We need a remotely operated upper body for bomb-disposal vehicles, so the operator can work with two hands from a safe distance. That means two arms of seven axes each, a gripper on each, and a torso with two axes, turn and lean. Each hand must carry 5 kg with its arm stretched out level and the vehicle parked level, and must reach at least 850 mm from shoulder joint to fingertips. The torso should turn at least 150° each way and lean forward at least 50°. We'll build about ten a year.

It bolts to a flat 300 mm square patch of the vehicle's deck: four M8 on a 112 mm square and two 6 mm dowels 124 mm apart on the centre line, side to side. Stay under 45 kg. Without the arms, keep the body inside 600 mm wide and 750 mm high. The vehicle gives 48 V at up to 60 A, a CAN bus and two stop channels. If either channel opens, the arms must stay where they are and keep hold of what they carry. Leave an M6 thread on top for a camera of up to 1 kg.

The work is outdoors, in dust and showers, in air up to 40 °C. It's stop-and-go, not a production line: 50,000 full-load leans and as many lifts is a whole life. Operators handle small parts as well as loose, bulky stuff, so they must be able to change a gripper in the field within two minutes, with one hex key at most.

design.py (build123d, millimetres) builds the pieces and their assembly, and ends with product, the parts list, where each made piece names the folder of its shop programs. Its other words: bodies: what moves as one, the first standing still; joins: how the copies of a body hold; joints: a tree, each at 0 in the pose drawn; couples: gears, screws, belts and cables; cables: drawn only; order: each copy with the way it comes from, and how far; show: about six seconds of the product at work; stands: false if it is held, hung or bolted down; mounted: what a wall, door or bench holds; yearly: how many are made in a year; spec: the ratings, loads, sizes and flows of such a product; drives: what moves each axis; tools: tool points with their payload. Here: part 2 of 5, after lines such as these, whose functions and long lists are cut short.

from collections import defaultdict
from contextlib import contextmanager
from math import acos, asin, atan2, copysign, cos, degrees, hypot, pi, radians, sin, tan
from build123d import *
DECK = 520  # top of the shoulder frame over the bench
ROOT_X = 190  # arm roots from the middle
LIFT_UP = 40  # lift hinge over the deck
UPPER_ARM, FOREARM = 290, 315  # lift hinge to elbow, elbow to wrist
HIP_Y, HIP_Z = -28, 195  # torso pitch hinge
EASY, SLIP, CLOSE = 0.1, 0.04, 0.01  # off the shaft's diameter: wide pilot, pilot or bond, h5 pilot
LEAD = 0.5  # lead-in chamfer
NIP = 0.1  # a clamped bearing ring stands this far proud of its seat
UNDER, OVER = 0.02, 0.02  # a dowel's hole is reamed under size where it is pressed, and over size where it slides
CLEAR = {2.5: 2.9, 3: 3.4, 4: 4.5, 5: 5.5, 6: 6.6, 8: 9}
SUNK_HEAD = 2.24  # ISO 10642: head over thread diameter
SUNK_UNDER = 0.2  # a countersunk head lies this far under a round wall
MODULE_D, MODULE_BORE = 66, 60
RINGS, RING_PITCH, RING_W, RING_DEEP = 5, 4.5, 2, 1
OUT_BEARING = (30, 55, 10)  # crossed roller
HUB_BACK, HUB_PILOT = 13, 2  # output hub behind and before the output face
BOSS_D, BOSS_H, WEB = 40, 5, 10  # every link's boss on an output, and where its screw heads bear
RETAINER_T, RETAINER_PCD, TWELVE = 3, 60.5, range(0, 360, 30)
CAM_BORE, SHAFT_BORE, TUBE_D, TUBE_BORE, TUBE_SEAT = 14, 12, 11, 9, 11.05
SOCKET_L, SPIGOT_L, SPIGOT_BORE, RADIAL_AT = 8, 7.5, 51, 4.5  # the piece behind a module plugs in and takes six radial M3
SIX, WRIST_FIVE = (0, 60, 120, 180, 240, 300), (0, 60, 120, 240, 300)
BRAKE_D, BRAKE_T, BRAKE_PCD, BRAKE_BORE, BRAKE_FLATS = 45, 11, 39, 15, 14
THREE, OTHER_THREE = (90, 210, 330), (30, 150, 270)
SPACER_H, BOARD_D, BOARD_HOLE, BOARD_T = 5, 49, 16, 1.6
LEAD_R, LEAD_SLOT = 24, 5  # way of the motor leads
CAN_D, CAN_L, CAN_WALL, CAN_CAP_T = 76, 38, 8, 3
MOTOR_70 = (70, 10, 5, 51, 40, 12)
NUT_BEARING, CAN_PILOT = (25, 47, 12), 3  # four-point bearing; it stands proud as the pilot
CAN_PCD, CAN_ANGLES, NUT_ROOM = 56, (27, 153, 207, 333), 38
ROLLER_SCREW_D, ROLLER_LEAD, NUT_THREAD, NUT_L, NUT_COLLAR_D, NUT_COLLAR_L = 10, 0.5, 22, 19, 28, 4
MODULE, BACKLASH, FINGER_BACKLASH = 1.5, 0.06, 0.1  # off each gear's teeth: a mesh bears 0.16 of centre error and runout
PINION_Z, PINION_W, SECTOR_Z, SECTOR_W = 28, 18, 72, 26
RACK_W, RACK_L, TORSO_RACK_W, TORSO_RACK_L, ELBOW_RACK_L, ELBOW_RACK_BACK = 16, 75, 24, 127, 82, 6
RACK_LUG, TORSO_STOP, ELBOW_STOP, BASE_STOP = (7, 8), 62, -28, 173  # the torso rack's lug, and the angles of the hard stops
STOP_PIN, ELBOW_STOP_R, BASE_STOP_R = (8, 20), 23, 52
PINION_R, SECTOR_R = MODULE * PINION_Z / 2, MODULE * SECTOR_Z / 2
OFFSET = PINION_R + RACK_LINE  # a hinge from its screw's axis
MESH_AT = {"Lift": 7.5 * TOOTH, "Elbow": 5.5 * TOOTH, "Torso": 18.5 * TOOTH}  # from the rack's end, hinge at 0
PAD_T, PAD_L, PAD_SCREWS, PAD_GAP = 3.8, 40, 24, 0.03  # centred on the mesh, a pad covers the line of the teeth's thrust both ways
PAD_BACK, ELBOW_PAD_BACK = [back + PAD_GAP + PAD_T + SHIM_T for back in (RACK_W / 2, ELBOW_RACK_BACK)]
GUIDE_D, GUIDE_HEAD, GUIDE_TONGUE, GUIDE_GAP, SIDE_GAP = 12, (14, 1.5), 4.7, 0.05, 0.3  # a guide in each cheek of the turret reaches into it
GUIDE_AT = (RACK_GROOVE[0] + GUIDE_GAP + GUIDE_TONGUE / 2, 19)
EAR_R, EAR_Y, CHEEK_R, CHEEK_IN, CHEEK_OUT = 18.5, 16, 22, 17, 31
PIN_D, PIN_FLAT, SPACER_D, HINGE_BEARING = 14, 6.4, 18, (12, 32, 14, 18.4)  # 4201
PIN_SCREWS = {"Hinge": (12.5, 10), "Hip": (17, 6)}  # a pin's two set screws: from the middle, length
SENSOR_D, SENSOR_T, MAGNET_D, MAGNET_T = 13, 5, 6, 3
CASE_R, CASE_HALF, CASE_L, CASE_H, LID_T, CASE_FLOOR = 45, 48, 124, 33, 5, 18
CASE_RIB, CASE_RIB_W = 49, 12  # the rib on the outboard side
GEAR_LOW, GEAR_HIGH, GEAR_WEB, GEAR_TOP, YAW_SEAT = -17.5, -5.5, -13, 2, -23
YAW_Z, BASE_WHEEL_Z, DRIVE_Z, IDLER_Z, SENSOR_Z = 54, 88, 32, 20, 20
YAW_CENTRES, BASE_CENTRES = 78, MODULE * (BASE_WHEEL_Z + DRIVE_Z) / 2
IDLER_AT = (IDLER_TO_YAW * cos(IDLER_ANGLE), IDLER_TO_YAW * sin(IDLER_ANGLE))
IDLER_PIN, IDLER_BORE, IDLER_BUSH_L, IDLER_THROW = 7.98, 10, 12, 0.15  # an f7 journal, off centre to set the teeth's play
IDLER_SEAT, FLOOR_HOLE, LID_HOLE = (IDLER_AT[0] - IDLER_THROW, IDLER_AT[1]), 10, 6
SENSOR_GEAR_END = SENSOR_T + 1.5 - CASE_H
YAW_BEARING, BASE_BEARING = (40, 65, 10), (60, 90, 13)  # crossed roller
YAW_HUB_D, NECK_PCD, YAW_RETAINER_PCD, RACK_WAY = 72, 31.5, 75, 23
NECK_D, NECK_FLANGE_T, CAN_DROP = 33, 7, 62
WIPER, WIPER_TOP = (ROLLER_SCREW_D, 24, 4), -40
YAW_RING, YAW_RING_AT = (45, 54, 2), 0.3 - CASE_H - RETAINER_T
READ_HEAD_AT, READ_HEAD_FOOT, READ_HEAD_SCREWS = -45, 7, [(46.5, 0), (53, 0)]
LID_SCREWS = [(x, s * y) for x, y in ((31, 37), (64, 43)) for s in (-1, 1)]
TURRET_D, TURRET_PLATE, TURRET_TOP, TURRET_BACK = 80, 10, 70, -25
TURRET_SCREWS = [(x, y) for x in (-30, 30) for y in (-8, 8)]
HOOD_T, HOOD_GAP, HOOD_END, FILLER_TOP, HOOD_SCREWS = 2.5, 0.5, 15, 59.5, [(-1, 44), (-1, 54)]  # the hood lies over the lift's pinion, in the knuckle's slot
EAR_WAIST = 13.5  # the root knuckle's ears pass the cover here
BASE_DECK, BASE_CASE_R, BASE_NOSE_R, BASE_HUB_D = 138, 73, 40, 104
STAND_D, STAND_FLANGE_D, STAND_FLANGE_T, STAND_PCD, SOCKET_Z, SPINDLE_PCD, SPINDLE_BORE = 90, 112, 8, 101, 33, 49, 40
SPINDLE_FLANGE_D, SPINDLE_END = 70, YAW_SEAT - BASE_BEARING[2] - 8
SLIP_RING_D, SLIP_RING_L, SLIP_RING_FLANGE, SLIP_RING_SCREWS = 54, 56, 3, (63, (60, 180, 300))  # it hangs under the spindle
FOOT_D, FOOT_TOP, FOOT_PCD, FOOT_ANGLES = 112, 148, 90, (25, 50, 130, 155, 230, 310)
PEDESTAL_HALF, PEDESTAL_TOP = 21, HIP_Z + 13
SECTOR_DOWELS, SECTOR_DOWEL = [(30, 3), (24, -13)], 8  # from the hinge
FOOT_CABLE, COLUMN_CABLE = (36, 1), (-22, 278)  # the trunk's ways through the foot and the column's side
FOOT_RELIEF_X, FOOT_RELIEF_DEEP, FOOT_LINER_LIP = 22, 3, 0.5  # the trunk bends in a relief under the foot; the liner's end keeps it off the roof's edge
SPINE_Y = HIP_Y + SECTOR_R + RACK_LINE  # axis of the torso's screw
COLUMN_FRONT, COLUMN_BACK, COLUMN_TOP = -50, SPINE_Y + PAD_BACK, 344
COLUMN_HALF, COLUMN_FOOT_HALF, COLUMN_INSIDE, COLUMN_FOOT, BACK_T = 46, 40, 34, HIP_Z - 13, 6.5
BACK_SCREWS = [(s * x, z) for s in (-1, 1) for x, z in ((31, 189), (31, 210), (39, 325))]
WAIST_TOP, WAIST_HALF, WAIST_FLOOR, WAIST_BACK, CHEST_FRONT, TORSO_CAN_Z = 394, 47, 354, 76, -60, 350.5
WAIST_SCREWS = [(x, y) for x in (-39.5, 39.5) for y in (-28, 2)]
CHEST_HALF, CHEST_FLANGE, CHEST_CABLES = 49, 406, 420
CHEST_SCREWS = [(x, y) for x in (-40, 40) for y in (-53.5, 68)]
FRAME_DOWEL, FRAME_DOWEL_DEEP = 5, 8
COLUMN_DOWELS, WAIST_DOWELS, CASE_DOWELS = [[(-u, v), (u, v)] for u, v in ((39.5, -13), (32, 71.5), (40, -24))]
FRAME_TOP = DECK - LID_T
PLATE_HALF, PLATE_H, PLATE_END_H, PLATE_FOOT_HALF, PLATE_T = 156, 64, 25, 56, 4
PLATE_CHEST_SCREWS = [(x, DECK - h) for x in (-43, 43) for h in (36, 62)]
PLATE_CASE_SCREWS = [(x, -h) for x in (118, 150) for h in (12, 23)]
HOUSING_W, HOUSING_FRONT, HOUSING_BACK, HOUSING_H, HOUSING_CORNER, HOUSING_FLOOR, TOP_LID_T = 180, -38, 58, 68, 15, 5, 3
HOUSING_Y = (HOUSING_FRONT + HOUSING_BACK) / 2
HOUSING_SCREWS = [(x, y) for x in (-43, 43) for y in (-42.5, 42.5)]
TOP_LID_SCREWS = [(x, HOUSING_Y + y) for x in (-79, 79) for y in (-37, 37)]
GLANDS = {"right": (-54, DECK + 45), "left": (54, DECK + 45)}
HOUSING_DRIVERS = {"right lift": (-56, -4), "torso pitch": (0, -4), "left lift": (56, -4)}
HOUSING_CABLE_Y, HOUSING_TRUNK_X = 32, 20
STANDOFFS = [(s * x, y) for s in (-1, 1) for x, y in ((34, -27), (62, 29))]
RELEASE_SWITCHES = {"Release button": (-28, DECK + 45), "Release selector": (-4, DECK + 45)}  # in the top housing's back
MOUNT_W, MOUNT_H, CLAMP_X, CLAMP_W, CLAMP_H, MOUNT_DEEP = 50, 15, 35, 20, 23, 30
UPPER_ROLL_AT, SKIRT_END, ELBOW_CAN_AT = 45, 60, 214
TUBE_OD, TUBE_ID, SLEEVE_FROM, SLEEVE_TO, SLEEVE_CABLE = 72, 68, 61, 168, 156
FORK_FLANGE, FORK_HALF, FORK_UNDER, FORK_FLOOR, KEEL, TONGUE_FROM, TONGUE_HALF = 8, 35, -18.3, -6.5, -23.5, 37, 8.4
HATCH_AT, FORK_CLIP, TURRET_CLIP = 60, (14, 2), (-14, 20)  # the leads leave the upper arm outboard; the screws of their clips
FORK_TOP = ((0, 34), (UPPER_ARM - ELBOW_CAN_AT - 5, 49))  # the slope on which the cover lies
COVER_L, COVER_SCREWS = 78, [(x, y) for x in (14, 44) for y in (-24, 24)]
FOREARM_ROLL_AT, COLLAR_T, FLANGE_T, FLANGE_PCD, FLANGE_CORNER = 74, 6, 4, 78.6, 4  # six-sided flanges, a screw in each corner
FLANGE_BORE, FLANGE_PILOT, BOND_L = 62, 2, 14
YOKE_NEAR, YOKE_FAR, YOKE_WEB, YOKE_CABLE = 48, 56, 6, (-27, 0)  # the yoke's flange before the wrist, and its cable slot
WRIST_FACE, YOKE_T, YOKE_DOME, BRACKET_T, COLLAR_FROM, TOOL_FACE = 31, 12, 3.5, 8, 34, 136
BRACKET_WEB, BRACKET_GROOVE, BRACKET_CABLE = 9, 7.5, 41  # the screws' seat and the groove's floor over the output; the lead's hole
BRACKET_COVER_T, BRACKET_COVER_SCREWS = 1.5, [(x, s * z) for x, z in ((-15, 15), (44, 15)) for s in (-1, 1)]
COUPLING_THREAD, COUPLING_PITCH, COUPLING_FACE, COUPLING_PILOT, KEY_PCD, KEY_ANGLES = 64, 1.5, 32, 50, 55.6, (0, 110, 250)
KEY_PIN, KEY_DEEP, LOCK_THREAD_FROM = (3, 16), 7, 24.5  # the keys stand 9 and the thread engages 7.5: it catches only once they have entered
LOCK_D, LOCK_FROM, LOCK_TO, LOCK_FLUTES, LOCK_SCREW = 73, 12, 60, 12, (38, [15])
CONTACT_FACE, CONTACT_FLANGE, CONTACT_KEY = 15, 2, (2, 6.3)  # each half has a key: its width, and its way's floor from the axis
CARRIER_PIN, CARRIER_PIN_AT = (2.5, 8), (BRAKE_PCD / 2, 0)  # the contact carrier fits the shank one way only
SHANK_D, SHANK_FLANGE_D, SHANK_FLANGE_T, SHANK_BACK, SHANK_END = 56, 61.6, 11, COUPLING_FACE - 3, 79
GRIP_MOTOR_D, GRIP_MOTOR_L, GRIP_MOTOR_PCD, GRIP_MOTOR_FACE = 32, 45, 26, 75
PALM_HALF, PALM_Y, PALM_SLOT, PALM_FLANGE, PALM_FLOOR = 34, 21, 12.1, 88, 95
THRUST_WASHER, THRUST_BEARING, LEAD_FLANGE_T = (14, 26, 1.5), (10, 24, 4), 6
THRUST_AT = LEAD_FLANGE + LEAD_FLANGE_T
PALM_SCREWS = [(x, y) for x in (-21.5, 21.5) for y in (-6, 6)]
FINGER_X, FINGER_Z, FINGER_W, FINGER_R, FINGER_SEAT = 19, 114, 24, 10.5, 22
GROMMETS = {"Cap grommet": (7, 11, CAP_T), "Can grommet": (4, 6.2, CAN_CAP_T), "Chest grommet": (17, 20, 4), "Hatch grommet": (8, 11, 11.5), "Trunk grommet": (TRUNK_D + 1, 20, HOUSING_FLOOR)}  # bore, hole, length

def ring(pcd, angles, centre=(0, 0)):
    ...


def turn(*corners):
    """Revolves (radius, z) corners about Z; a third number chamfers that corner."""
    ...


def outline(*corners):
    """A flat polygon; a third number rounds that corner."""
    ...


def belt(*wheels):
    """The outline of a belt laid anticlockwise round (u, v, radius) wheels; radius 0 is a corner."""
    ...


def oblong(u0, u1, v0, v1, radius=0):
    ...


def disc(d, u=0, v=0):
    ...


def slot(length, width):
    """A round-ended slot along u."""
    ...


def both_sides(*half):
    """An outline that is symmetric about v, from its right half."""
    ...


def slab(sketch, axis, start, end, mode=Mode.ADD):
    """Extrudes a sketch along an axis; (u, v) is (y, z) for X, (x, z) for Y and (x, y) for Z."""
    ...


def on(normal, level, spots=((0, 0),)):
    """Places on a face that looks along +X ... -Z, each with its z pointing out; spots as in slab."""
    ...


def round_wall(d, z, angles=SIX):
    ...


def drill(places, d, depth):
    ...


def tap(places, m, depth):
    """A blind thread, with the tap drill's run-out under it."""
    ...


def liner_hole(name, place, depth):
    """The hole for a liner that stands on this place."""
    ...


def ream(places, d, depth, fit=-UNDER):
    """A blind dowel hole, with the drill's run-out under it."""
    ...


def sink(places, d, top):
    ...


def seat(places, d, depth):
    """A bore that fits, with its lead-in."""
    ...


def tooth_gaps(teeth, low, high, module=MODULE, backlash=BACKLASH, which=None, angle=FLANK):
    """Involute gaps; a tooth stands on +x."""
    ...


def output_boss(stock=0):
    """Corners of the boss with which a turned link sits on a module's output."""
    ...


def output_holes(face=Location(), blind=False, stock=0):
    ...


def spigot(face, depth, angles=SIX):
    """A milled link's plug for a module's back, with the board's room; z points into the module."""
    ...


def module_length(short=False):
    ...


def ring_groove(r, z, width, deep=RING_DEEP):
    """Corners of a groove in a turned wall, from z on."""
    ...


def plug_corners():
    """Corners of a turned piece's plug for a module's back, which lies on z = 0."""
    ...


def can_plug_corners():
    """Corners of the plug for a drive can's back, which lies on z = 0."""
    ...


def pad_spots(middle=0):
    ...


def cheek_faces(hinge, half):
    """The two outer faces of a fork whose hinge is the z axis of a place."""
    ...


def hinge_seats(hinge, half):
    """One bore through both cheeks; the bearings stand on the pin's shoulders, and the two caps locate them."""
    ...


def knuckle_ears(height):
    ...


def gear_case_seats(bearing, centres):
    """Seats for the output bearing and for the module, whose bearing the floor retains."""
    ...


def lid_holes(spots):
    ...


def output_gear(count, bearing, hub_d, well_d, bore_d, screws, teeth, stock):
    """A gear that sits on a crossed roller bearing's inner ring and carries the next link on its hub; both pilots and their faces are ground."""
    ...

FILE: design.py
def make_base_wheel(teeth=True, milled=True, stock=0):  # the stop pin runs in the groove under it
    width, last = STOP_PIN[0] + 1, BASE_STOP - degrees(0.5 / BASE_STOP_R)
    with BuildPart() as wheel:
        output_gear(BASE_WHEEL_Z, BASE_BEARING, BASE_HUB_D, 78, SPINDLE_BORE, ring(SPINDLE_PCD, THREE + OTHER_THREE), teeth, stock)
        if milled:
            tap(on("+Z", GEAR_TOP + stock, ring(FOOT_PCD, FOOT_ANGLES)), 6, 10 + stock)
            with BuildSketch(Plane.XY.offset(GEAR_LOW)):
                SlotArc(Edge.make_three_point_arc(*ring(2 * BASE_STOP_R, (-last, 0, last))), width)
            extrude(amount=5, mode=Mode.SUBTRACT)
    return wheel.part


def make_yaw_gear(teeth=True, stock=0):
    with BuildPart() as gear:
        output_gear(YAW_Z, YAW_BEARING, YAW_HUB_D, 48, RACK_WAY, ring(NECK_PCD, SIX), teeth, stock)
        tap(on("+Z", GEAR_TOP + stock, TURRET_SCREWS), 5, 10 + stock)
    return gear.part


def make_drive_pinion(teeth=True, stock=0):
    tip, top = MODULE * (DRIVE_Z / 2 + 1), BOSS_H + GEAR_HIGH - GEAR_LOW
    with BuildPart() as gear:
        turn(*output_boss(stock), (tip, BOSS_H), (tip, top), (tip - 8.5, top, LEAD), (tip - 8.5, WEB, 1), (TUBE_D / 2, WEB))
        output_holes(stock=stock)
        if teeth:
            tooth_gaps(DRIVE_Z, BOSS_H, top)
    return gear.part


def make_idler(teeth=True, stock=0):  # its hub runs between the case's floor and the lid
    bore, tip, low, high = IDLER_BORE / 2 - stock, MODULE * (IDLER_Z / 2 + 1), 0.1 - CASE_FLOOR, -0.1 - LID_T
    with BuildPart() as idler:
        turn((bore, low, 0.3 + stock), (8, low), (8, GEAR_LOW), (tip, GEAR_LOW), (tip, GEAR_HIGH), (8, GEAR_HIGH), (8, high), (bore, high, 0.3 + stock))
        if teeth:
            tooth_gaps(IDLER_Z, GEAR_LOW, GEAR_HIGH)
    return idler.part


def make_idler_pin(stock=0, milled=True):  # turned by its slot until both meshes run without play, and locked by a set screw
    foot, tip = (FLOOR_HOLE - CLOSE) / 2 + stock, (LID_HOLE - CLOSE) / 2 + stock
    journal = disc(IDLER_PIN + 2 * (IDLER_THROW + stock)) if stock else disc(IDLER_PIN, IDLER_THROW)
    with BuildPart() as pin:
        turn((0, -CASE_H), (foot, -CASE_H, 0.3 + stock), (foot, -CASE_FLOOR, 0.3 + stock), (tip, -CASE_FLOOR), (tip, 0, LEAD + stock), (0, 0))
        slab(journal, "Z", -CASE_FLOOR, -LID_T)
        if milled:
            slab(oblong(-1, 1, -FLOOR_HOLE, FLOOR_HOLE), "Z", -CASE_H, 2 - CASE_H, Mode.SUBTRACT)
    return pin.part


def make_sensor_gear(teeth=True):  # its angle and the module's together tell every angle of the torso apart
    foot, top, tip, pocket = FLOOR_HOLE / 2 - SLIP, LID_HOLE / 2 - SLIP, MODULE * (SENSOR_Z / 2 + 1), (MAGNET_D - 0.1) / 2
    low, high = 0.1 - CASE_FLOOR, -0.1 - LID_T
    with BuildPart() as gear:
        turn((0, SENSOR_GEAR_END + MAGNET_T), (pocket, SENSOR_GEAR_END + MAGNET_T), (pocket, SENSOR_GEAR_END), (foot, SENSOR_GEAR_END, LEAD), (foot, low), (8, low), (8, GEAR_LOW), (tip, GEAR_LOW),
             (tip, GEAR_HIGH), (8, GEAR_HIGH), (8, high), (top, high), (top, 0, LEAD), (0, 0))
        if teeth:
            tooth_gaps(SENSOR_Z, GEAR_LOW, GEAR_HIGH)
    return gear.part


def make_base_spindle():  # clamps the torso bearing's inner ring and carries the slip ring
    r, under = (BASE_BEARING[0] - SLIP / 2) / 2, YAW_SEAT - BASE_BEARING[2]
    with BuildPart() as spindle:
        turn((SPINDLE_BORE / 2, YAW_SEAT + 2 - NIP, LEAD), (r, YAW_SEAT + 2 - NIP, LEAD), (r, under), (SPINDLE_FLANGE_D / 2, under), (SPINDLE_FLANGE_D / 2, SPINDLE_END, LEAD), (SPINDLE_BORE / 2, SPINDLE_END, LEAD))
        tap(on("-Z", SPINDLE_END, ring(*SLIP_RING_SCREWS)), 3, 6)
        tap(on("+Z", YAW_SEAT + 2, ring(SPINDLE_PCD, THREE + OTHER_THREE)), 4, 9.5)
    return spindle.part


HIP = Plane((0, HIP_Y, HIP_Z), x_dir=(0, 1, 0), z_dir=(1, 0, 0)).location
FOOT_ROOF = BASE_DECK + GEAR_TOP + FOOT_RELIEF_DEEP
FOOT_LINER = Pos(*FOOT_CABLE, FOOT_ROOF - FOOT_LINER_LIP)
COLUMN_LINER = Plane((COLUMN_INSIDE, *COLUMN_CABLE), x_dir=(0, 0, 1), z_dir=(1, 0, 0)).location


def make_pedestal():
    with BuildPart() as pedestal:
        slab(disc(FOOT_D), "Z", BASE_DECK + 0.5, FOOT_TOP)
        slab(outline((-51, FOOT_TOP), (14, FOOT_TOP), (14, PEDESTAL_TOP, 10), (-48, PEDESTAL_TOP), (-51, FOOT_TOP + 10)), "X", -PEDESTAL_HALF, PEDESTAL_HALF)
        slab(both_sides((PEDESTAL_HALF, -29), (PEDESTAL_HALF, -22, 6.3), (50, -22), (50, -12), (PEDESTAL_HALF, -12, 6.3), (PEDESTAL_HALF, -5)), "Z", FOOT_TOP, FOOT_TOP + 30)
        for side in (-1, 1):  # the gussets' slopes; two pockets leave an I in the front
            slab(outline((side * PEDESTAL_HALF, FOOT_TOP + 35), (side * PEDESTAL_HALF, FOOT_TOP + 17, 5.5), (side * 51, FOOT_TOP + 4), (side * 51, FOOT_TOP + 35)), "Y", -30, -4, Mode.SUBTRACT)
            slab(outline((side * 2.5, FOOT_TOP + 4, 5.5), (side * 30, FOOT_TOP + 4), (side * 30, PEDESTAL_TOP - 4), (side * 2.5, PEDESTAL_TOP - 4, 5.5)), "Y", -56, -44, Mode.SUBTRACT)
        slab(both_sides((SECTOR_W / 2, HIP_Y - 14.5, 4.5), (SECTOR_W / 2, 30)), "Z", HIP_Z - 27.5, PEDESTAL_TOP, Mode.SUBTRACT)
        faces = cheek_faces(HIP, PEDESTAL_HALF)
        seat(faces, PIN_D, PEDESTAL_HALF)
        drill([faces[0] * Pos(*p) for p in SECTOR_DOWELS], SECTOR_DOWEL - UNDER, 2 * PEDESTAL_HALF)
        drill(on("+Z", PEDESTAL_TOP, [(s * PIN_SCREWS["Hip"][0], HIP_Y) for s in (-1, 1)]), 4, PEDESTAL_TOP - HIP_Z)
        seat(on("-Z", BASE_DECK + 0.5), BASE_HUB_D, GEAR_TOP - 0.5)
        drill(on("+Z", FOOT_TOP, ring(FOOT_PCD, FOOT_ANGLES)), CLEAR[6], 10)
        liner_hole("Trunk liner", Pos(*FOOT_CABLE, BASE_DECK), FOOT_TOP - BASE_DECK)
        liner_hole("Trunk liner", Pos(FOOT_RELIEF_X, FOOT_CABLE[1], BASE_DECK), FOOT_ROOF - BASE_DECK)  # the relief
    return pedestal.part


def column_outline(foot):
    return both_sides((COLUMN_FOOT_HALF, foot), (COLUMN_FOOT_HALF, HIP_Z + 28), (COLUMN_HALF, COLUMN_TOP))


def make_column():  # a channel, open behind
    gap = PEDESTAL_HALF + 1
    with BuildPart() as column:
        slab(belt((HIP_Y, HIP_Z, CHEEK_R), (COLUMN_BACK, COLUMN_FOOT, 0), (COLUMN_BACK, COLUMN_TOP, 0), (COLUMN_FRONT, COLUMN_TOP, 0)), "X", -COLUMN_HALF, COLUMN_HALF)
        slab(column_outline(HIP_Z - 30), "Y", -60, 60, Mode.INTERSECT)
        slab(both_sides((gap, HIP_Z - 30), (gap, HIP_Z + 27), (COLUMN_INSIDE, HIP_Z + 27, 10.5), (COLUMN_INSIDE, COLUMN_TOP)), "Y", COLUMN_FRONT + 5, 60, Mode.SUBTRACT)
        slab(both_sides((gap, HIP_Z - 30), (gap, HIP_Z + 24, 3.5)), "Y", -60, COLUMN_FRONT + 5, Mode.SUBTRACT)
        hinge_seats(HIP, COLUMN_FOOT_HALF)
        tap(on("+Y", COLUMN_BACK, BACK_SCREWS), 4, 11.5)
        tap(on("+Z", COLUMN_TOP, WAIST_SCREWS), 5, 12)
        ream(on("+Z", COLUMN_TOP, COLUMN_DOWELS), FRAME_DOWEL, FRAME_DOWEL_DEEP)
        liner_hole("Trunk liner", COLUMN_LINER, 12)
    return column.part


def make_column_back():  # carries the rack's pad, and stops the rack's lug on the ledge above it
    ledge = HIP_Z + round(MESH_AT["Torso"] - SECTOR_R * radians(TORSO_STOP) - RACK_LUG[1], 1)
    with BuildPart() as back:
        slab(column_outline(COLUMN_FOOT), "Y", COLUMN_BACK, COLUMN_BACK + BACK_T)
        slab(both_sides((8, HIP_Z - PAD_L / 2), (17, COLUMN_FOOT, 9), (24, COLUMN_FOOT), (24, HIP_Z)), "Y", COLUMN_BACK, COLUMN_BACK + BACK_T)
        slab(oblong(-22, 22, ledge, COLUMN_TOP + 20, 9), "Y", COLUMN_BACK, COLUMN_BACK + 3.5, Mode.SUBTRACT)
        drill(on("-Y", COLUMN_BACK, BACK_SCREWS), CLEAR[4], BACK_T)
        drill(on("-Y", COLUMN_BACK, pad_spots(HIP_Z)), CLEAR[3], BACK_T)
    return back.part


TORSO_CAN = Plane((0, SPINE_Y, TORSO_CAN_Z), x_dir=(0, -1, 0), z_dir=(0, 0, -1)).location


def can_seat(face, depth):
    """What a milled link needs to carry a drive can whose face is this place."""
    seat([face * Rot(180, 0, 0)], NUT_BEARING[1], CAN_PILOT)
    drill([face * Rot(180, 0, 0)], NUT_ROOM, depth)
    drill([face * p for p in on("-Z", 0, ring(CAN_PCD, CAN_ANGLES))], CLEAR[4], depth)


def make_waist():  # a tub round the torso's drive can
    with BuildPart() as waist:
        slab(outline((COLUMN_FRONT, COLUMN_TOP), (WAIST_BACK, COLUMN_TOP), (WAIST_BACK, WAIST_TOP), (CHEST_FRONT, WAIST_TOP), (CHEST_FRONT, COLUMN_TOP + 14)), "X", -WAIST_HALF, WAIST_HALF)
        slab(oblong(-33, 33, COLUMN_TOP + 19, WAIST_TOP - 5, 3.5), "Y", CHEST_FRONT, CHEST_FRONT + 4, Mode.SUBTRACT)
        slab(both_sides((32, -50, 9), (44.5, -37, 9), (44.5, WAIST_BACK - 22, 9), (22, WAIST_BACK - 3, 9)), "Z", WAIST_FLOOR, WAIST_TOP, Mode.SUBTRACT)
        drill(on("+Z", WAIST_FLOOR, [(0, SPINE_Y)]), CAN_D + 1, WAIST_FLOOR - TORSO_CAN_Z)
        slab(oblong(-28, 28, -42, -18, 9), "Z", COLUMN_TOP, WAIST_FLOOR, Mode.SUBTRACT)
        can_seat(TORSO_CAN, TORSO_CAN_Z - COLUMN_TOP)
        drill(on("+Z", WAIST_FLOOR, WAIST_SCREWS), CLEAR[5], 10)
        drill(on("+Z", WAIST_FLOOR, COLUMN_DOWELS), FRAME_DOWEL + OVER, 10)
        tap(on("+Z", WAIST_TOP, CHEST_SCREWS), 5, 10)
        ream(on("+Z", WAIST_TOP, WAIST_DOWELS), FRAME_DOWEL, FRAME_DOWEL_DEEP)
    return waist.part


def chest_inlets():
    return on("+X", CHEST_HALF, [(0, CHEST_CABLES)]) + on("-X", -CHEST_HALF, [(0, CHEST_CABLES)])

def make_chest():
    dowels = [(y, DECK + z) for y, z in CASE_DOWELS]
    with BuildPart() as chest:
        slab(outline((CHEST_FRONT, WAIST_TOP), (WAIST_BACK, WAIST_TOP), (WAIST_BACK, CHEST_FLANGE), (CASE_HALF, CHEST_FLANGE, 9), (CASE_HALF, FRAME_TOP), (-CASE_HALF, FRAME_TOP),
                     (-CASE_HALF, FRAME_TOP - PLATE_H - 2, 12), (CHEST_FRONT, WAIST_TOP + 5)), "X", -CHEST_HALF, CHEST_HALF)
        slab(oblong(-45, 45, -44, 44, 24), "Z", WAIST_TOP, FRAME_TOP, Mode.SUBTRACT)
        drill(on("+Z", CHEST_FLANGE, CHEST_SCREWS), CLEAR[5], 12)
        drill(on("+Z", CHEST_FLANGE, WAIST_DOWELS), FRAME_DOWEL + OVER, 12)
        for side in (-1, 1):
            slab(outline((side * 32.4, CHEST_FLANGE, 3.3), (side * 60, CHEST_FLANGE), (side * 60, FRAME_TOP), (side * 32.4, FRAME_TOP)), "Y", CHEST_FRONT, -CASE_HALF, Mode.SUBTRACT)
        tap(on("-Y", -CASE_HALF, PLATE_CHEST_SCREWS) + on("+Y", CASE_HALF, PLATE_CHEST_SCREWS), 5, 9.5)
        tap(on("+Z", FRAME_TOP, HOUSING_SCREWS), 4, 9)
        ream(on("+X", CHEST_HALF, dowels) + on("-X", -CHEST_HALF, dowels), FRAME_DOWEL, FRAME_DOWEL_DEEP + 0.3, OVER)
        drill(chest_inlets(), *GROMMETS["Chest grommet"][1:])
    return chest.part


def plate_case_spots():
    return [(s * x, DECK + z) for s in (-1, 1) for x, z in PLATE_CASE_SCREWS]


def make_chest_plate():
    with BuildPart() as plate:
        slab(both_sides((PLATE_FOOT_HALF, FRAME_TOP - PLATE_H, 5), (PLATE_HALF - 12, FRAME_TOP - PLATE_END_H), (PLATE_HALF, FRAME_TOP - PLATE_END_H, 2), (PLATE_HALF, FRAME_TOP, 2)), "Y", -CASE_HALF - PLATE_T, -CASE_HALF)
        drill(on("+Y", -CASE_HALF, PLATE_CHEST_SCREWS), CLEAR[5], PLATE_T)
        drill(on("+Y", -CASE_HALF, plate_case_spots()), CLEAR[4], PLATE_T)
    return plate.part


def case_outline(length):
    return belt((0, 0, CASE_R), (32, -CASE_HALF, 0), (length, -CASE_HALF, 0), (length, CASE_HALF, 0), (32, CASE_HALF, 0))


def rib_screw():
    return on("-X", -CASE_RIB, [(0, 5 - CASE_H)])


def idler_lock(y):
    return on("+Y", y, [(IDLER_SEAT[0], -(CASE_H + CASE_FLOOR) / 2)])


def read_head_spots(level):
    return [Rot(0, 0, READ_HEAD_AT) * p for p in on("-Z", level, READ_HEAD_SCREWS)]


def make_gear_case():  # x points inboard, at the module; two horns butt on the chest, each with a dowel
    spots, end, half = [(ROOT_X - x, z) for x, z in PLATE_CASE_SCREWS], ROOT_X - CHEST_HALF, CASE_RIB_W / 2
    with BuildPart() as case:
        slab(case_outline(end), "Z", -CASE_H, -LID_T)
        slab(outline((-CASE_RIB, half, 2), (-CASE_RIB, -half, 2), (12 - CASE_RIB, -half - 8), (12 - CASE_RIB, half + 8)), "Z", -CASE_H, -LID_T)
        fillet([e for e in case.edges().filter_by(Axis.Z) if e.center().X < -40 and abs(hypot(e.center().X, e.center().Y) - CASE_R) < 0.01], 8.5)
        slab(oblong(CASE_L, end + 10, -34, 34, 8.5), "Z", -CASE_H, 0, Mode.SUBTRACT)
        drill(on("+Z", 0), MODULE * (YAW_Z + 2) + 1, CASE_FLOOR)
        drill(on("+Z", 0, [(YAW_CENTRES, 0)]), 83, CASE_FLOOR)
        drill(on("+Z", 0, [IDLER_AT]), MODULE * (IDLER_Z + 3), CASE_FLOOR)
        drill(on("+Z", 0, [IDLER_SEAT]), FLOOR_HOLE, CASE_H)
        drill(idler_lock(CASE_HALF), 4, CASE_HALF - IDLER_SEAT[1])
        drill(idler_lock(CASE_HALF), CLEAR[4], 8)
        gear_case_seats(YAW_BEARING, YAW_CENTRES)
        tap(on("-Z", -CASE_H, ring(YAW_RETAINER_PCD, TWELVE)) + read_head_spots(-CASE_H), 3, 6)
        tap(on("+Z", -LID_T, LID_SCREWS), 3, 6)
        drill(on("-Y", -CASE_HALF, spots[:1]) + on("+Y", CASE_HALF, spots[::2]), 4, 11)
        tap(on("-Y", -CASE_HALF, spots[1:]) + on("+Y", CASE_HALF, spots[1::2]), 4, 7.5)
        ream(on("+X", end, CASE_DOWELS), FRAME_DOWEL, FRAME_DOWEL_DEEP)
        tap(rib_screw(), 3, 7)
    return case.part


def make_case_lid():  # steadies the idler's pin
    with BuildPart() as lid:
        slab(case_outline(ROOT_X - HOUSING_W / 2 - 0.5), "Z", -LID_T, 0)
        drill(on("+Z", 0), YAW_HUB_D + 1, LID_T)
        drill(on("+Z", 0, [IDLER_SEAT]), LID_HOLE, LID_T)
        lid_holes(LID_SCREWS)
    return lid.part


def make_yaw_retainer():
    with BuildPart() as retainer:
        turn((28, -CASE_H, LEAD), (32.3, -CASE_H), (32.5, -CASE_H - NIP), (42, -CASE_H - NIP), (42, -CASE_H - RETAINER_T, 1), (28, -CASE_H - RETAINER_T, LEAD))
        drill(on("+Z", -CASE_H, ring(YAW_RETAINER_PCD, TWELVE)), CLEAR[3], RETAINER_T)
    return retainer.part


def make_neck():  # turns with the turret and carries the lift drive; a wiper shuts its bore over the nut, with a drain above
    r, race, flange, pilot = (YAW_BEARING[0] - SLIP / 2) / 2, NUT_BEARING[1] / 2, NECK_FLANGE_T - CAN_DROP, CAN_PILOT - CAN_DROP
    collar, room, nut = (YAW_RING[0] - SLIP) / 2, NUT_COLLAR_D / 2 + 0.5, pilot + NUT_COLLAR_L + 0.5
    with BuildPart() as neck:
        turn((RACK_WAY / 2, YAW_SEAT + 2 - NIP, LEAD), (r, YAW_SEAT + 2 - NIP, LEAD), (r, -CASE_H), (collar, -CASE_H), (collar, YAW_RING_AT), (23.5, YAW_RING_AT), (23.5, YAW_RING_AT - 1), (NECK_D / 2, YAW_RING_AT - 1),
             (NECK_D / 2, flange), (34, flange), (34, -CAN_DROP, LEAD), (race, -CAN_DROP, LEAD), (race, pilot), (NUT_ROOM / 2, pilot), (NUT_ROOM / 2, pilot + 0.4), (room, pilot + 0.4), (room, nut),
             (WIPER[1] / 2, nut, LEAD), (WIPER[1] / 2, WIPER_TOP), (RACK_WAY / 2, WIPER_TOP))
        tap(on("+Z", YAW_SEAT + 2, ring(NECK_PCD, SIX)), 4, 9.5)
        drill(on("+Z", flange, ring(CAN_PCD, CAN_ANGLES)), CLEAR[4], NECK_FLANGE_T)
        drill(round_wall(NECK_D, WIPER_TOP + 1.6, [180]), 2.8, 6)
    return neck.part


def housing_outline(wall=0, corner=HOUSING_CORNER, *radius):
    x, front, back = HOUSING_W / 2 - wall, HOUSING_FRONT + wall, HOUSING_BACK - wall
    return both_sides((x - corner, front, *radius), (x, front + corner, *radius), (x, back - corner, *radius), (x - corner, back, *radius))


def trunk_inlet():
    return on("+Z", FRAME_TOP + HOUSING_FLOOR, [(HOUSING_TRUNK_X, HOUSING_CABLE_Y)])


def make_top_housing():
    floor, top = FRAME_TOP + HOUSING_FLOOR, FRAME_TOP + HOUSING_H
    with BuildPart() as housing:
        slab(oblong(-HOUSING_W / 2, HOUSING_W / 2, -CASE_HALF, HOUSING_BACK), "Z", FRAME_TOP, floor)
        slab(housing_outline(), "Z", floor, top)
        slab(housing_outline(4, 19, 11), "Z", floor, top, Mode.SUBTRACT)
        slab(oblong(-28, 6, HOUSING_CABLE_Y - 9, HOUSING_CABLE_Y + 10, 8.5), "Z", FRAME_TOP, floor, Mode.SUBTRACT)
        drill(trunk_inlet(), *GROMMETS["Trunk grommet"][1:])
        drill(on("+Z", floor, HOUSING_SCREWS), CLEAR[4], HOUSING_FLOOR)
        drill(on("+Z", floor, [p for c in HOUSING_DRIVERS.values() for p in ring(BRAKE_PCD, THREE, c)]), 2.5, HOUSING_FLOOR)
        drill(on("+Z", floor, STANDOFFS), 3, HOUSING_FLOOR)
        tap(on("+Z", top, TOP_LID_SCREWS), 3, 7)
        drill(on("+Y", HOUSING_BACK, [*GLANDS.values(), *RELEASE_SWITCHES.values()]), 16, 9)  # M16 x 1.5
    return housing.part


def mount_spots():
    return [(x, HOUSING_Y + y) for x in (-CLAMP_X, 0, CLAMP_X) for y in (-8, 8)]


def make_top_lid():
    with BuildPart() as lid:
        slab(housing_outline(), "Z", 0, TOP_LID_T)
        drill(on("-Z", 0, TOP_LID_SCREWS + mount_spots()), CLEAR[3], TOP_LID_T)
    return lid.part


def make_mount_block():  # a seat between two clamps
    with BuildPart() as block:
        slab(oblong(-MOUNT_W / 2 + 0.2, MOUNT_W / 2 - 0.2, -MOUNT_DEEP / 2, MOUNT_DEEP / 2, 2), "Z", 0, MOUNT_H)
        tap(on("-Z", 0, [(0, -8), (0, 8)]), 3, 7)
        tap(on("+Z", MOUNT_H), 6, 9)
    return block.part


def make_mount_clamp():
    half = CLAMP_W / 2
    with BuildPart() as clamp:
        slab(both_sides((half - 1, 0), (half, CLAMP_H - 9), (half - 2, CLAMP_H, 1.5)), "Y", -MOUNT_DEEP / 2, MOUNT_DEEP / 2)
        slab(disc(8, 0, CLAMP_H + 2), "Y", -MOUNT_DEEP / 2, MOUNT_DEEP / 2, Mode.SUBTRACT)
        tap(on("-Z", 0, [(0, -8), (0, 8)]), 3, 7)
    return clamp.part


# ================================================================ arm
LIFT_HINGE = Pos(OFFSET, 0, LIFT_UP) * Rot(90, 0, 0)  # on the turret
ELBOW_HINGE = Pos(UPPER_ARM - ELBOW_CAN_AT, 0, OFFSET) * Rot(90, 0, 0)  # on the fork
FORK_CAN = Plane((0, 0, 0), x_dir=(0, 0, 1), z_dir=(1, 0, 0)).location
FORK_SLOPE = Pos(FORK_TOP[0][0], 0, FORK_TOP[0][1]) * Rot(0, -degrees(atan2(FORK_TOP[1][1] - FORK_TOP[0][1], FORK_TOP[1][0])), 0)
FORK_PAD = UPPER_ARM - ELBOW_CAN_AT
ELBOW_STOP_AT = (FORK_PAD - ELBOW_STOP_R, OFFSET)


def clip_seats(half, spot):
    """A clip's screw on either side of a link, by the way that side looks along the hinge; the cable lies above it."""
    return {side: Plane((spot[0], -side * half, spot[1]), x_dir=(0, 0, 1), z_dir=(0, -side, 0)).location for side in (-1, 1)}


def guide_seats():
    return cheek_faces(Pos(GUIDE_AT[0], 0, GUIDE_AT[1]) * Rot(90, 0, 0), CHEEK_OUT)


def hood_screws(half):
    return on("-Y", -half, HOOD_SCREWS) + on("+Y", half, HOOD_SCREWS)


def make_turret():
    with BuildPart() as turret:
        slab(outline((TURRET_BACK, TURRET_PLATE - 1), (25, TURRET_PLATE - 1), (25, TURRET_PLATE), (21, TURRET_PLATE, 3.5), (21, LIFT_UP - CHEEK_R, 3.5), (OFFSET, LIFT_UP - CHEEK_R),
                     (22, LIFT_UP + 18), (4, LIFT_UP + 16, 9), (-13, TURRET_TOP, 3), (-20, TURRET_TOP, 3), (TURRET_BACK, 60)), "Y", -CHEEK_OUT, CHEEK_OUT)
        slab(disc(2 * CHEEK_R, OFFSET, LIFT_UP), "Y", -CHEEK_OUT, CHEEK_OUT)
        slab(outline((-PAD_BACK, -CHEEK_IN, 8.5), (60, -CHEEK_IN), (60, CHEEK_IN), (-PAD_BACK, CHEEK_IN, 8.5)), "Z", TURRET_PLATE, TURRET_TOP, Mode.SUBTRACT)
        slab(disc(TURRET_D), "Z", 0.5, TURRET_PLATE)
        seat(on("-Z", 0.5), YAW_HUB_D, GEAR_TOP - 0.5)
        drill(on("+Z", TURRET_PLATE), RACK_WAY, TURRET_PLATE)
        drill(on("+Z", TURRET_PLATE, TURRET_SCREWS), CLEAR[5], TURRET_PLATE)
        hinge_seats(LIFT_HINGE, CHEEK_OUT)
        drill(on("-X", TURRET_BACK, pad_spots(LIFT_UP)), CLEAR[3], 13)
        tap(clip_seats(CHEEK_OUT, TURRET_CLIP).values(), 4, 8.5)
        drill(guide_seats(), GUIDE_D, CHEEK_OUT - CHEEK_IN + 3)
        drill(guide_seats(), *GUIDE_HEAD)
        drill(hood_screws(CHEEK_OUT), CLEAR[3], CHEEK_OUT - CHEEK_IN)
    return turret.part


def make_turret_cover():  # fills the turret's slot beside the rack; its hood shuts the mesh and follows the rack's teeth up to the peak
    half, front, inner = CHEEK_IN - EASY / 2, RACK_W / 2 + SIDE_GAP, PINION_R + MODULE + HOOD_GAP
    hinge, wall, crown = (OFFSET, LIFT_UP), front + HOOD_T, LIFT_UP + inner + HOOD_T
    hood = disc(2 * (inner + HOOD_T), *hinge) & outline(hinge, ring(4 * inner, [HOOD_END], hinge)[0], (OFFSET + inner, TURRET_TOP), (OFFSET, TURRET_TOP))
    with BuildPart() as cover:
        slab(outline((-RACK_W / 2, LIFT_UP), (3, LIFT_UP), (wall, LIFT_UP + 13), (wall, FILLER_TOP), (0, FILLER_TOP, 3.5), (-RACK_W / 2, crown)), "Y", -half, half)
        slab(outline((front, LIFT_UP), hinge, (OFFSET, crown), (wall, crown, 3.5), (wall, TURRET_TOP), (front, TURRET_TOP)) + hood, "Y", -front, front)
        slab(disc(2 * inner, *hinge), "Y", -half, half, Mode.SUBTRACT)
        slab(oblong(-RACK_W, front, -front, front), "Z", 0, TURRET_TOP, Mode.SUBTRACT)
        for side in (-1, 1):  # clear of the slot's round corners
            slab(oblong(-RACK_W, -4, side * (half - 1.5), side * half), "Z", 0, TURRET_TOP, Mode.SUBTRACT)
        drill(hood_screws(half), 3, half - front)
    return cover.part


def make_root_knuckle(milled=True):  # its skirt covers the upper roll's output
    end, flats = UPPER_ROLL_AT - SKIRT_END, UPPER_ROLL_AT - CHEEK_R - 2
    with BuildPart() as knuckle:
        turn(*output_boss(), (33.8, BOSS_H), (33.8, end, LEAD), (38, end, LEAD), *ring_groove(38, end + 2, RING_W), (38, end + 6, LEAD), (36, end + 6), (36, 7), (25, flats), (25, UPPER_ROLL_AT + EAR_R), (TUBE_D / 2, UPPER_ROLL_AT + EAR_R))
        if milled:
            ear = belt((-20, flats, 0), (EAR_WAIST, flats, 0), (EAR_WAIST, flats + 7, 0), (0, UPPER_ROLL_AT, EAR_R - 0.2), (-20, flats + 7, 0))
            slab(oblong(-30, 30, flats, 90) - ear, "Y", -30, 30, Mode.SUBTRACT)
            for side in (-1, 1):
                slab(oblong(side * EAR_Y, side * 30, flats, 90), "X", -30, 30, Mode.SUBTRACT)
            knuckle_ears(UPPER_ROLL_AT)
    return knuckle.part


def make_elbow_knuckle(milled=True):  # a heel on each ear meets the fork's stop pins as the elbow opens
    r, heel = EAR_R - 1, FOREARM_ROLL_AT + 20
    stop = Pos(0, FOREARM_ROLL_AT) * Rot(0, 0, ELBOW_STOP) * disc(STOP_PIN[0] + 2, -1, ELBOW_STOP_R)
    with BuildPart() as knuckle:
        turn(*output_boss(), (32, BOSS_H), (32, BOSS_H + 0.8), (24, WEB), (24, heel), (TUBE_D / 2, heel))
        if milled:
            ear = belt((-r, WEB, 0), (r, WEB, 0), (0, FOREARM_ROLL_AT, r)) + outline((r, FOREARM_ROLL_AT), (r, heel), (13, heel), (9, heel - 4), (4, heel - 3.2), (0, FOREARM_ROLL_AT))
            slab(oblong(-30, 30, WEB, 100) - (ear - stop), "Y", -30, 30, Mode.SUBTRACT)
            for side in (-1, 1):
                slab(oblong(side * EAR_Y, side * 30, WEB, 100), "X", -30, 30, Mode.SUBTRACT)
            knuckle_ears(FOREARM_ROLL_AT)
    return knuckle.part


UPPER_CAN_BACK = ELBOW_CAN_AT - CAN_L  # along the upper arm
UPPER_MODULE_BACK = UPPER_ROLL_AT + module_length()


def make_link_collar():  # joins the upper roll to the elbow's can, whose back lies on z = 0
    module, step, land = UPPER_MODULE_BACK - UPPER_CAN_BACK, SLEEVE_TO - UPPER_CAN_BACK, (TUBE_ID - EASY) / 2
    with BuildPart() as collar:
        turn(*can_plug_corners(), *ring_groove(CAN_D / 2, -3, -RING_W), (CAN_D / 2, step, 1), (land, step), (land, step - 18), (28, step - 18), (28, module + 4), (land, module + 4), (land, module, LEAD),
             *[(r, module - z, *cut) for r, z, *cut in reversed(plug_corners())], (SPIGOT_BORE / 2, -CAN_CAP_T), (7, -CAN_CAP_T))
        drill(round_wall(MOTOR_70[0], RADIAL_AT) + round_wall(MODULE_BORE, module - RADIAL_AT, THREE + OTHER_THREE), 3, 6)
        drill(on("+Z", 0, ring(BRAKE_PCD, THREE)), CLEAR[2.5], CAN_CAP_T)
        slab(Pos(0, -SPIGOT_BORE / 2) * slot(18, LEAD_SLOT), "Z", -14, 0, Mode.SUBTRACT)  # passes the elbow motor's plug
        drill(round_wall(TUBE_ID, SLEEVE_CABLE - UPPER_CAN_BACK, [0]), GROMMETS["Hatch grommet"][1], 10)
    return collar.part


def black_tube(length):
    turn((TUBE_ID / 2, 0, LEAD), (TUBE_OD / 2, 0, 0.3), (TUBE_OD / 2, length, 0.3), (TUBE_ID / 2, length, LEAD))


def make_link_sleeve():
    with BuildPart() as sleeve:
        black_tube(SLEEVE_TO - SLEEVE_FROM)
        drill(round_wall(TUBE_OD, SLEEVE_CABLE - SLEEVE_FROM, [0]), GROMMETS["Hatch grommet"][1], 4)
        drill(round_wall(TUBE_OD, UPPER_MODULE_BACK - RADIAL_AT - SLEEVE_FROM, THREE + OTHER_THREE), 7, 4)  # the arm parts here for its two boards
    return sleeve.part


def make_forearm_tube():
    with BuildPart() as tube:
        black_tube(FOREARM - YOKE_FAR - FOREARM_ROLL_AT - module_length() - COLLAR_T - 2 * FLANGE_T)
    return tube.part


def keel_screws(level):
    return on("-Z", level, [(x, y) for y, x in pad_spots(FORK_PAD)])


def make_fork():  # x from the can's face; the keel between the ears' slots carries the rack's pad
    hinge = UPPER_ARM - ELBOW_CAN_AT
    with BuildPart() as fork:
        slab(outline((0, -33), (FORK_FLANGE, -33), (FORK_FLANGE + 4, FORK_UNDER, 5), (hinge + 6, FORK_UNDER), (hinge + 6, 0), (0, 0)), "Y", -FORK_HALF, FORK_HALF)
        slab(belt((0, 0, 0), (hinge + 6, FORK_UNDER, 0), (hinge, OFFSET, CHEEK_R), (0, OFFSET + CHEEK_R, 0)), "Y", -FORK_HALF, FORK_HALF)
        add(FORK_SLOPE * Pos(-20, -40, 0) * Solid.make_box(120, 80, 30), mode=Mode.SUBTRACT)
        slab(outline((0, -FORK_HALF), (22, -FORK_HALF), (36, -CHEEK_OUT, 12), (100, -CHEEK_OUT), (100, CHEEK_OUT), (36, CHEEK_OUT, 12), (22, FORK_HALF), (0, FORK_HALF)), "Z", -40, 60, Mode.INTERSECT)
        slab(both_sides((17, -33), (FORK_HALF, -15), (FORK_HALF, 18), (CHEEK_OUT, 30, 9), (CHEEK_OUT, 60)), "X", 0, 100, Mode.INTERSECT)
        slab(outline((FORK_FLANGE, -CHEEK_IN, 8.5), (100, -CHEEK_IN), (100, CHEEK_IN), (FORK_FLANGE, CHEEK_IN, 8.5)), "Z", FORK_FLOOR, 60, Mode.SUBTRACT)
        slab(outline((FORK_FLANGE, -33), (FORK_FLANGE + 4, KEEL, 5), (hinge + 6, KEEL), (FORK_PAD + PAD_L / 2, FORK_UNDER), (FORK_PAD + PAD_L / 2, FORK_FLOOR), (FORK_FLANGE, FORK_FLOOR)), "Y", -TONGUE_HALF, TONGUE_HALF)
        slab(oblong(FORK_PAD - PAD_L / 2 - 0.5, 100, -CHEEK_IN, CHEEK_IN), "Z", -ELBOW_PAD_BACK, 0, Mode.SUBTRACT)
        for side in (-1, 1):
            slab(outline((TONGUE_FROM, side * TONGUE_HALF, 3.5), (100, side * TONGUE_HALF), (100, side * CHEEK_IN), (TONGUE_FROM, side * CHEEK_IN, 3.5)), "Z", -20, 0, Mode.SUBTRACT)
        can_seat(FORK_CAN, FORK_FLANGE + 0.5)
        drill([FORK_CAN * p for p in on("-Z", 4, ring(CAN_PCD, CAN_ANGLES))], 8.5, 12)
        hinge_seats(ELBOW_HINGE, CHEEK_OUT)
        drill(on("+Y", CHEEK_OUT, [ELBOW_STOP_AT]), STOP_PIN[0] - UNDER, 2 * CHEEK_OUT)
        drill(keel_screws(KEEL), CLEAR[3], -KEEL)
        drill(keel_screws(KEEL), 6.2, FORK_UNDER - KEEL)
        tap(clip_seats(FORK_HALF, FORK_CLIP).values(), 4, 8.5)
        tap([FORK_SLOPE * Pos(*p) for p in COVER_SCREWS], 3, 7)
    return fork.part


def make_fork_cover():  # roofs the screw and the rack
    with BuildPart() as cover:
        slab(outline((2, 0), (COVER_L, 0), (COVER_L, 14, 6), (COVER_L - 13, 14, 5), (COVER_L - 17, 10.5, 5), (2, 10.5, 2)), "Y", -CHEEK_OUT, CHEEK_OUT)
        slab(oblong(0, COVER_L, -CHEEK_IN, CHEEK_IN), "Z", 0, 8.5, Mode.SUBTRACT)
        slab(outline((COVER_L - 20, -CHEEK_IN, 6.5), (COVER_L, -CHEEK_IN), (COVER_L, CHEEK_IN), (COVER_L - 20, CHEEK_IN, 6.5)), "Z", 0, 14, Mode.SUBTRACT)
        drill(on("-Z", 0, COVER_SCREWS), CLEAR[3], 7)
        drill(on("+Z", 10.5, COVER_SCREWS), 6.2, 4)
    return cover.part


def flange_outline(angles):
    return belt(*[(*spot, FLANGE_CORNER) for spot in ring(FLANGE_PCD, sorted(angles))])


def make_forearm_collar(milled=True):
    r, pilot, end = FLANGE_PCD / 2 + FLANGE_CORNER + 0.5, (FLANGE_BORE - EASY) / 2, -COLLAR_T - FLANGE_PILOT
    with BuildPart() as collar:
        turn(*plug_corners(), (r, 0), (r, -COLLAR_T), (pilot, -COLLAR_T), (pilot, end, LEAD), (SPIGOT_BORE / 2, end, LEAD))
        if milled:
            slab(flange_outline(THREE + OTHER_THREE), "Z", end, SPIGOT_L, Mode.INTERSECT)
            drill(on("+Z", 0, ring(FLANGE_PCD, THREE + OTHER_THREE)), 3, COLLAR_T)
            drill(round_wall(MODULE_BORE, RADIAL_AT), 3, 6)
    return collar.part


def make_tube_flange(milled=True):  # bonded into each end of the forearm's tube, which unbolts for the two boards in it
    r, land, end = FLANGE_PCD / 2 + FLANGE_CORNER + 0.5, (TUBE_ID - EASY) / 2, FLANGE_T + BOND_L
    with BuildPart() as flange:
        turn((FLANGE_BORE / 2, 0, LEAD), (r, 0), (r, FLANGE_T), (land, FLANGE_T), (land, end, LEAD), (FLANGE_BORE / 2, end, LEAD))
        if milled:
            slab(flange_outline(THREE + OTHER_THREE), "Z", 0, end, Mode.INTERSECT)
            drill(on("+Z", FLANGE_T, ring(FLANGE_PCD, THREE + OTHER_THREE)), CLEAR[3], FLANGE_T)
    return flange.part


WRIST_MODULE = Pos(0, WRIST_FACE, 0) * Rot(-90, 0, 0)  # about the wrist's centre: x along the link, y the hinge
WRIST_OUTPUT = WRIST_MODULE * Rot(0, 0, 90)
WRIST_BACK = WRIST_FACE - module_length(True)
YOKE_LINER = Plane((-YOKE_NEAR, *YOKE_CABLE), x_dir=(0, 0, 1), z_dir=(-1, 0, 0)).location
YOKE_DRIVER = Plane((-YOKE_NEAR - YOKE_WEB, 0, 0), x_dir=(0, 0, 1), z_dir=(-1, 0, 0)).location
LINE_PLUG_AT = Pos(8, -14, 22)  # over the wrist's driver
BRACKET_OUT = WRIST_FACE + BOSS_H + BRACKET_T
TOOL_MODULE = Pos(TOOL_FACE, 0, 0) * Rot(0, 90, 0)


def make_wrist_yoke():  # ends the forearm's tube, carries the wrist's driver in it, and is the wrist module's domed back cover
    outer = WRIST_BACK - YOKE_T
    with BuildPart() as yoke:
        slab(belt(*[(*spot, FLANGE_CORNER) for spot in ring(FLANGE_PCD, (-120, -60, 0, 60, 120))], (WRIST_BACK, 27, 0), (WRIST_BACK, -27, 0)), "X", -YOKE_FAR, -YOKE_NEAR)
        slab(belt((0, 0, MODULE_D / 2), (-YOKE_FAR, 20, 0), (-YOKE_FAR, -20, 0)), "Y", outer, WRIST_BACK)
        slab(disc(MODULE_D - 7), "Y", outer - YOKE_DOME, outer)
        chamfer(yoke.edges().group_by(Axis.Y)[0], 2.5)
        slab(disc(FLANGE_BORE - EASY), "X", -YOKE_FAR - FLANGE_PILOT, -YOKE_FAR)
        chamfer(yoke.edges().group_by(Axis.X)[0], LEAD)
        slab(disc(FLANGE_BORE - 6), "X", -YOKE_FAR - FLANGE_PILOT, -YOKE_NEAR - YOKE_WEB, Mode.SUBTRACT)
        spigot(WRIST_MODULE * Pos(0, 0, -module_length(True)), YOKE_T + YOKE_DOME - 1.5, WRIST_FIVE)
        slab(belt((0, 0, 8.5), (11 - YOKE_NEAR, 0, 8.5)), "Y", outer + 2.5, 0, Mode.SUBTRACT)  # the leads are laid in this groove
        liner_hole("Yoke liner", YOKE_LINER, 12)
        drill([YOKE_DRIVER * Pos(*p) for p in ring(BRAKE_PCD, THREE)], 2.5, YOKE_WEB)
        drill(on("-X", -YOKE_FAR, ring(FLANGE_PCD, WRIST_FIVE)), 3, YOKE_FAR - YOKE_NEAR)
        tap(on("-X", -YOKE_FAR, ring(FLANGE_PCD, [180])), 3, 7)
    return yoke.part


def make_wrist_bracket():  # from the wrist's output to the tool roll's back
    inner, outer, end = WRIST_FACE + BOSS_H, BRACKET_OUT, TOOL_FACE - module_length()
    with BuildPart() as bracket:
        slab(disc(BOSS_D - SLIP), "Y", WRIST_FACE, inner)
        chamfer(bracket.edges().group_by(Axis.Y)[0], LEAD)
        slab(belt((0, 0, MODULE_D / 2), (COLLAR_FROM, -26, 0), (end, -26, 0), (end, 26, 0), (COLLAR_FROM, 26, 0)), "Y", inner, outer)
        slab(outline((inner, -28), (inner, 28), (17, 34, 6), (-15, 34, 6), (-34, 15, 6), (-34, -15, 6), (-15, -34, 6), (17, -34, 6)), "X", COLLAR_FROM, end)
        spigot(TOOL_MODULE * Pos(0, 0, -module_length()), end - COLLAR_FROM - 2)
        seat([WRIST_OUTPUT * Rot(180, 0, 0)], OUT_BEARING[0], HUB_PILOT)
        output_holes(WRIST_OUTPUT)
        drill(on("+Y", outer), 29, outer - WRIST_FACE - BRACKET_WEB)
        drill(on("+Y", outer), TUBE_D, BRACKET_T + BOSS_H)
        slab(belt((0, 0, 4.75), (BRACKET_CABLE, 0, 4.75)), "Y", WRIST_FACE + BRACKET_GROOVE, outer, Mode.SUBTRACT)  # cable groove
        drill(on("+Y", outer, [(BRACKET_CABLE, 0)]), TUBE_BORE, 21)
        tap(on("+Y", outer, BRACKET_COVER_SCREWS), 3, 5.5)
    return bracket.part

def make_bracket_cover():  # shuts the cable groove and the output screws' well
    with BuildPart() as cover:
        slab(belt((0, 0, 27), *[(*spot, 7) for spot in BRACKET_COVER_SCREWS[2:]]), "Y", BRACKET_OUT, BRACKET_OUT + BRACKET_COVER_T)
        drill(on("-Y", BRACKET_OUT, BRACKET_COVER_SCREWS), CLEAR[3], BRACKET_COVER_T)
    return cover.part


# ================================================================ gripper
def contact_keyway(low, high):
    slab(oblong(0, CONTACT_KEY[1], -CONTACT_KEY[0] / 2, CONTACT_KEY[0] / 2), "Z", low, high, Mode.SUBTRACT)


def make_coupling_hub(broached=True):  # M64 x 1.5 for the lock collar; three key pins take the torque and fit one way only
    r = COUPLING_THREAD / 2
    with BuildPart() as hub:
        turn(*output_boss(), (MODULE_D / 2, BOSS_H, LEAD), (MODULE_D / 2, 11), (r - 1.25, 11), (r - 1.25, 15), (r, 15), (r, COUPLING_FACE, 1), (COUPLING_PILOT / 2, COUPLING_FACE, LEAD), (COUPLING_PILOT / 2, WEB), (TUBE_D / 2, WEB))
        output_holes()
        ream(on("+Z", COUPLING_FACE, ring(KEY_PCD, KEY_ANGLES)), KEY_PIN[0], KEY_DEEP)
        if broached:
            contact_keyway(HUB_PILOT, WEB)
    return hub.part


def make_lock_collar():
    r, lip = COUPLING_THREAD / 2, COUPLING_FACE + SHANK_FLANGE_T
    with BuildPart() as collar:
        turn((r + 0.2, LOCK_FROM, LEAD), (LOCK_D / 2, LOCK_FROM, 1.5), (LOCK_D / 2, LOCK_TO - 14), (31, LOCK_TO), (SHANK_D / 2 + 0.2, LOCK_TO, LEAD), (SHANK_D / 2 + 0.2, lip, LEAD), (r - 0.8, lip),
             (r - 0.8, COUPLING_FACE + 2), (r, COUPLING_FACE + 2), (r, LOCK_THREAD_FROM), (r + 0.2, LOCK_THREAD_FROM))
        drill(on("+Z", LOCK_TO, ring(LOCK_D + 13, range(0, 360, 360 // LOCK_FLUTES))), 15, LOCK_TO - 24)
        drill(round_wall(LOCK_D, *LOCK_SCREW), 4, 9)  # a set screw locks it on the shank
    return collar.part


def make_shank():  # holds the gripper's motor and board
    pilot, back, lip = (COUPLING_PILOT - SLIP) / 2, SHANK_BACK, COUPLING_FACE + SHANK_FLANGE_T
    with BuildPart() as shank:
        turn((16.5, back, LEAD), (pilot, back, LEAD), (pilot, COUPLING_FACE), (SHANK_FLANGE_D / 2, COUPLING_FACE, 0.3), (SHANK_FLANGE_D / 2, lip, LEAD), (SHANK_D / 2 - SLIP / 2, lip), (SHANK_D / 2 - SLIP / 2, SHANK_END, LEAD),
             (8, SHANK_END), (8, GRIP_MOTOR_FACE, LEAD), (16.5, GRIP_MOTOR_FACE))
        drill(on("-Z", COUPLING_FACE, ring(KEY_PCD, KEY_ANGLES)), KEY_PIN[0] + 0.1, KEY_PIN[1] - KEY_DEEP + 0.3)
        tap(on("-Z", back, ring(BRAKE_PCD, OTHER_THREE)), 2.5, 6.5)
        ream(on("-Z", back, [CARRIER_PIN_AT]), CARRIER_PIN[0], CARRIER_PIN[1] / 2)
        tap(on("+Z", SHANK_END, PALM_SCREWS), 3, 8)
        front = on("+Z", SHANK_END, ring(GRIP_MOTOR_PCD, (45, 135, 225, 315)))
        drill(front, CLEAR[3], 4)
        sink(front, CLEAR[3], 3 * SUNK_HEAD + 2 * SUNK_UNDER)
    return shank.part


def make_contact_carrier(broached=True):  # the gripper board's spacer; its post holds the contact target, and the leads leave by the channel under it
    top, post = SHANK_BACK - CONTACT_FACE - CONTACT_FLANGE, BOARD_HOLE / 2 - 0.5
    with BuildPart() as carrier:
        turn((TUBE_D / 2, 0), (BRAKE_D / 2, 0, 0.3), (BRAKE_D / 2, SPACER_H, 0.3), (16.5, SPACER_H), (16.5, 2.5), (post, 2.5), (post, top, 0.3), (TUBE_D / 2, top, 0.3))
        slab(belt((0, 0, 3.5), (0, -BRAKE_D, 3.5)), "Z", 0, 3.5, Mode.SUBTRACT)
        slab(belt((0, -13, 3.5), (0, -BRAKE_D, 3.5)), "Z", 0, SPACER_H, Mode.SUBTRACT)
        drill(on("+Z", SPACER_H, ring(BRAKE_PCD, THREE)), CLEAR[2.5], SPACER_H)
        drill(on("+Z", SPACER_H, [CARRIER_PIN_AT]), CARRIER_PIN[0] + EASY, SPACER_H)
        if broached:
            contact_keyway(0, top)
    return carrier.part


def make_palm():
    pins = [(s * FINGER_X, FINGER_Z) for s in (-1, 1)]
    with BuildPart() as palm:
        slab(both_sides((PALM_HALF, PALM_FLANGE), (PALM_HALF, FINGER_Z + 8, 4), (PALM_HALF - 9, FINGER_Z + 17, 4)), "Y", -PALM_Y, PALM_Y)
        slab(both_sides((PALM_HALF - 10, -31), (PALM_HALF, -PALM_Y), (PALM_HALF, PALM_Y), (PALM_HALF - 10, 31)), "Z", SHANK_END - 2, PALM_FLANGE)
        slab(oblong(-40, 40, -PALM_SLOT, PALM_SLOT), "Z", PALM_FLOOR, 140, Mode.SUBTRACT)
        seat(on("-Z", SHANK_END - 2), SHANK_D, 2)
        slab(disc(THRUST_WASHER[1] + 0.2), "Z", SHANK_END, THRUST_AT + THRUST_BEARING[2] + 0.1, Mode.SUBTRACT)
        drill(on("+Z", PALM_FLOOR), THRUST_BEARING[0] + 0.5, 6)
        drill(on("+Z", PALM_FLOOR, PALM_SCREWS), CLEAR[3], PALM_FLOOR - SHANK_END)
        drill(on("+Z", PALM_FLOOR, PALM_SCREWS), 6.2, PALM_FLOOR - PALM_FLANGE)
        drill(on("+Y", PALM_Y, pins), 10, 2 * PALM_Y)
    return palm.part
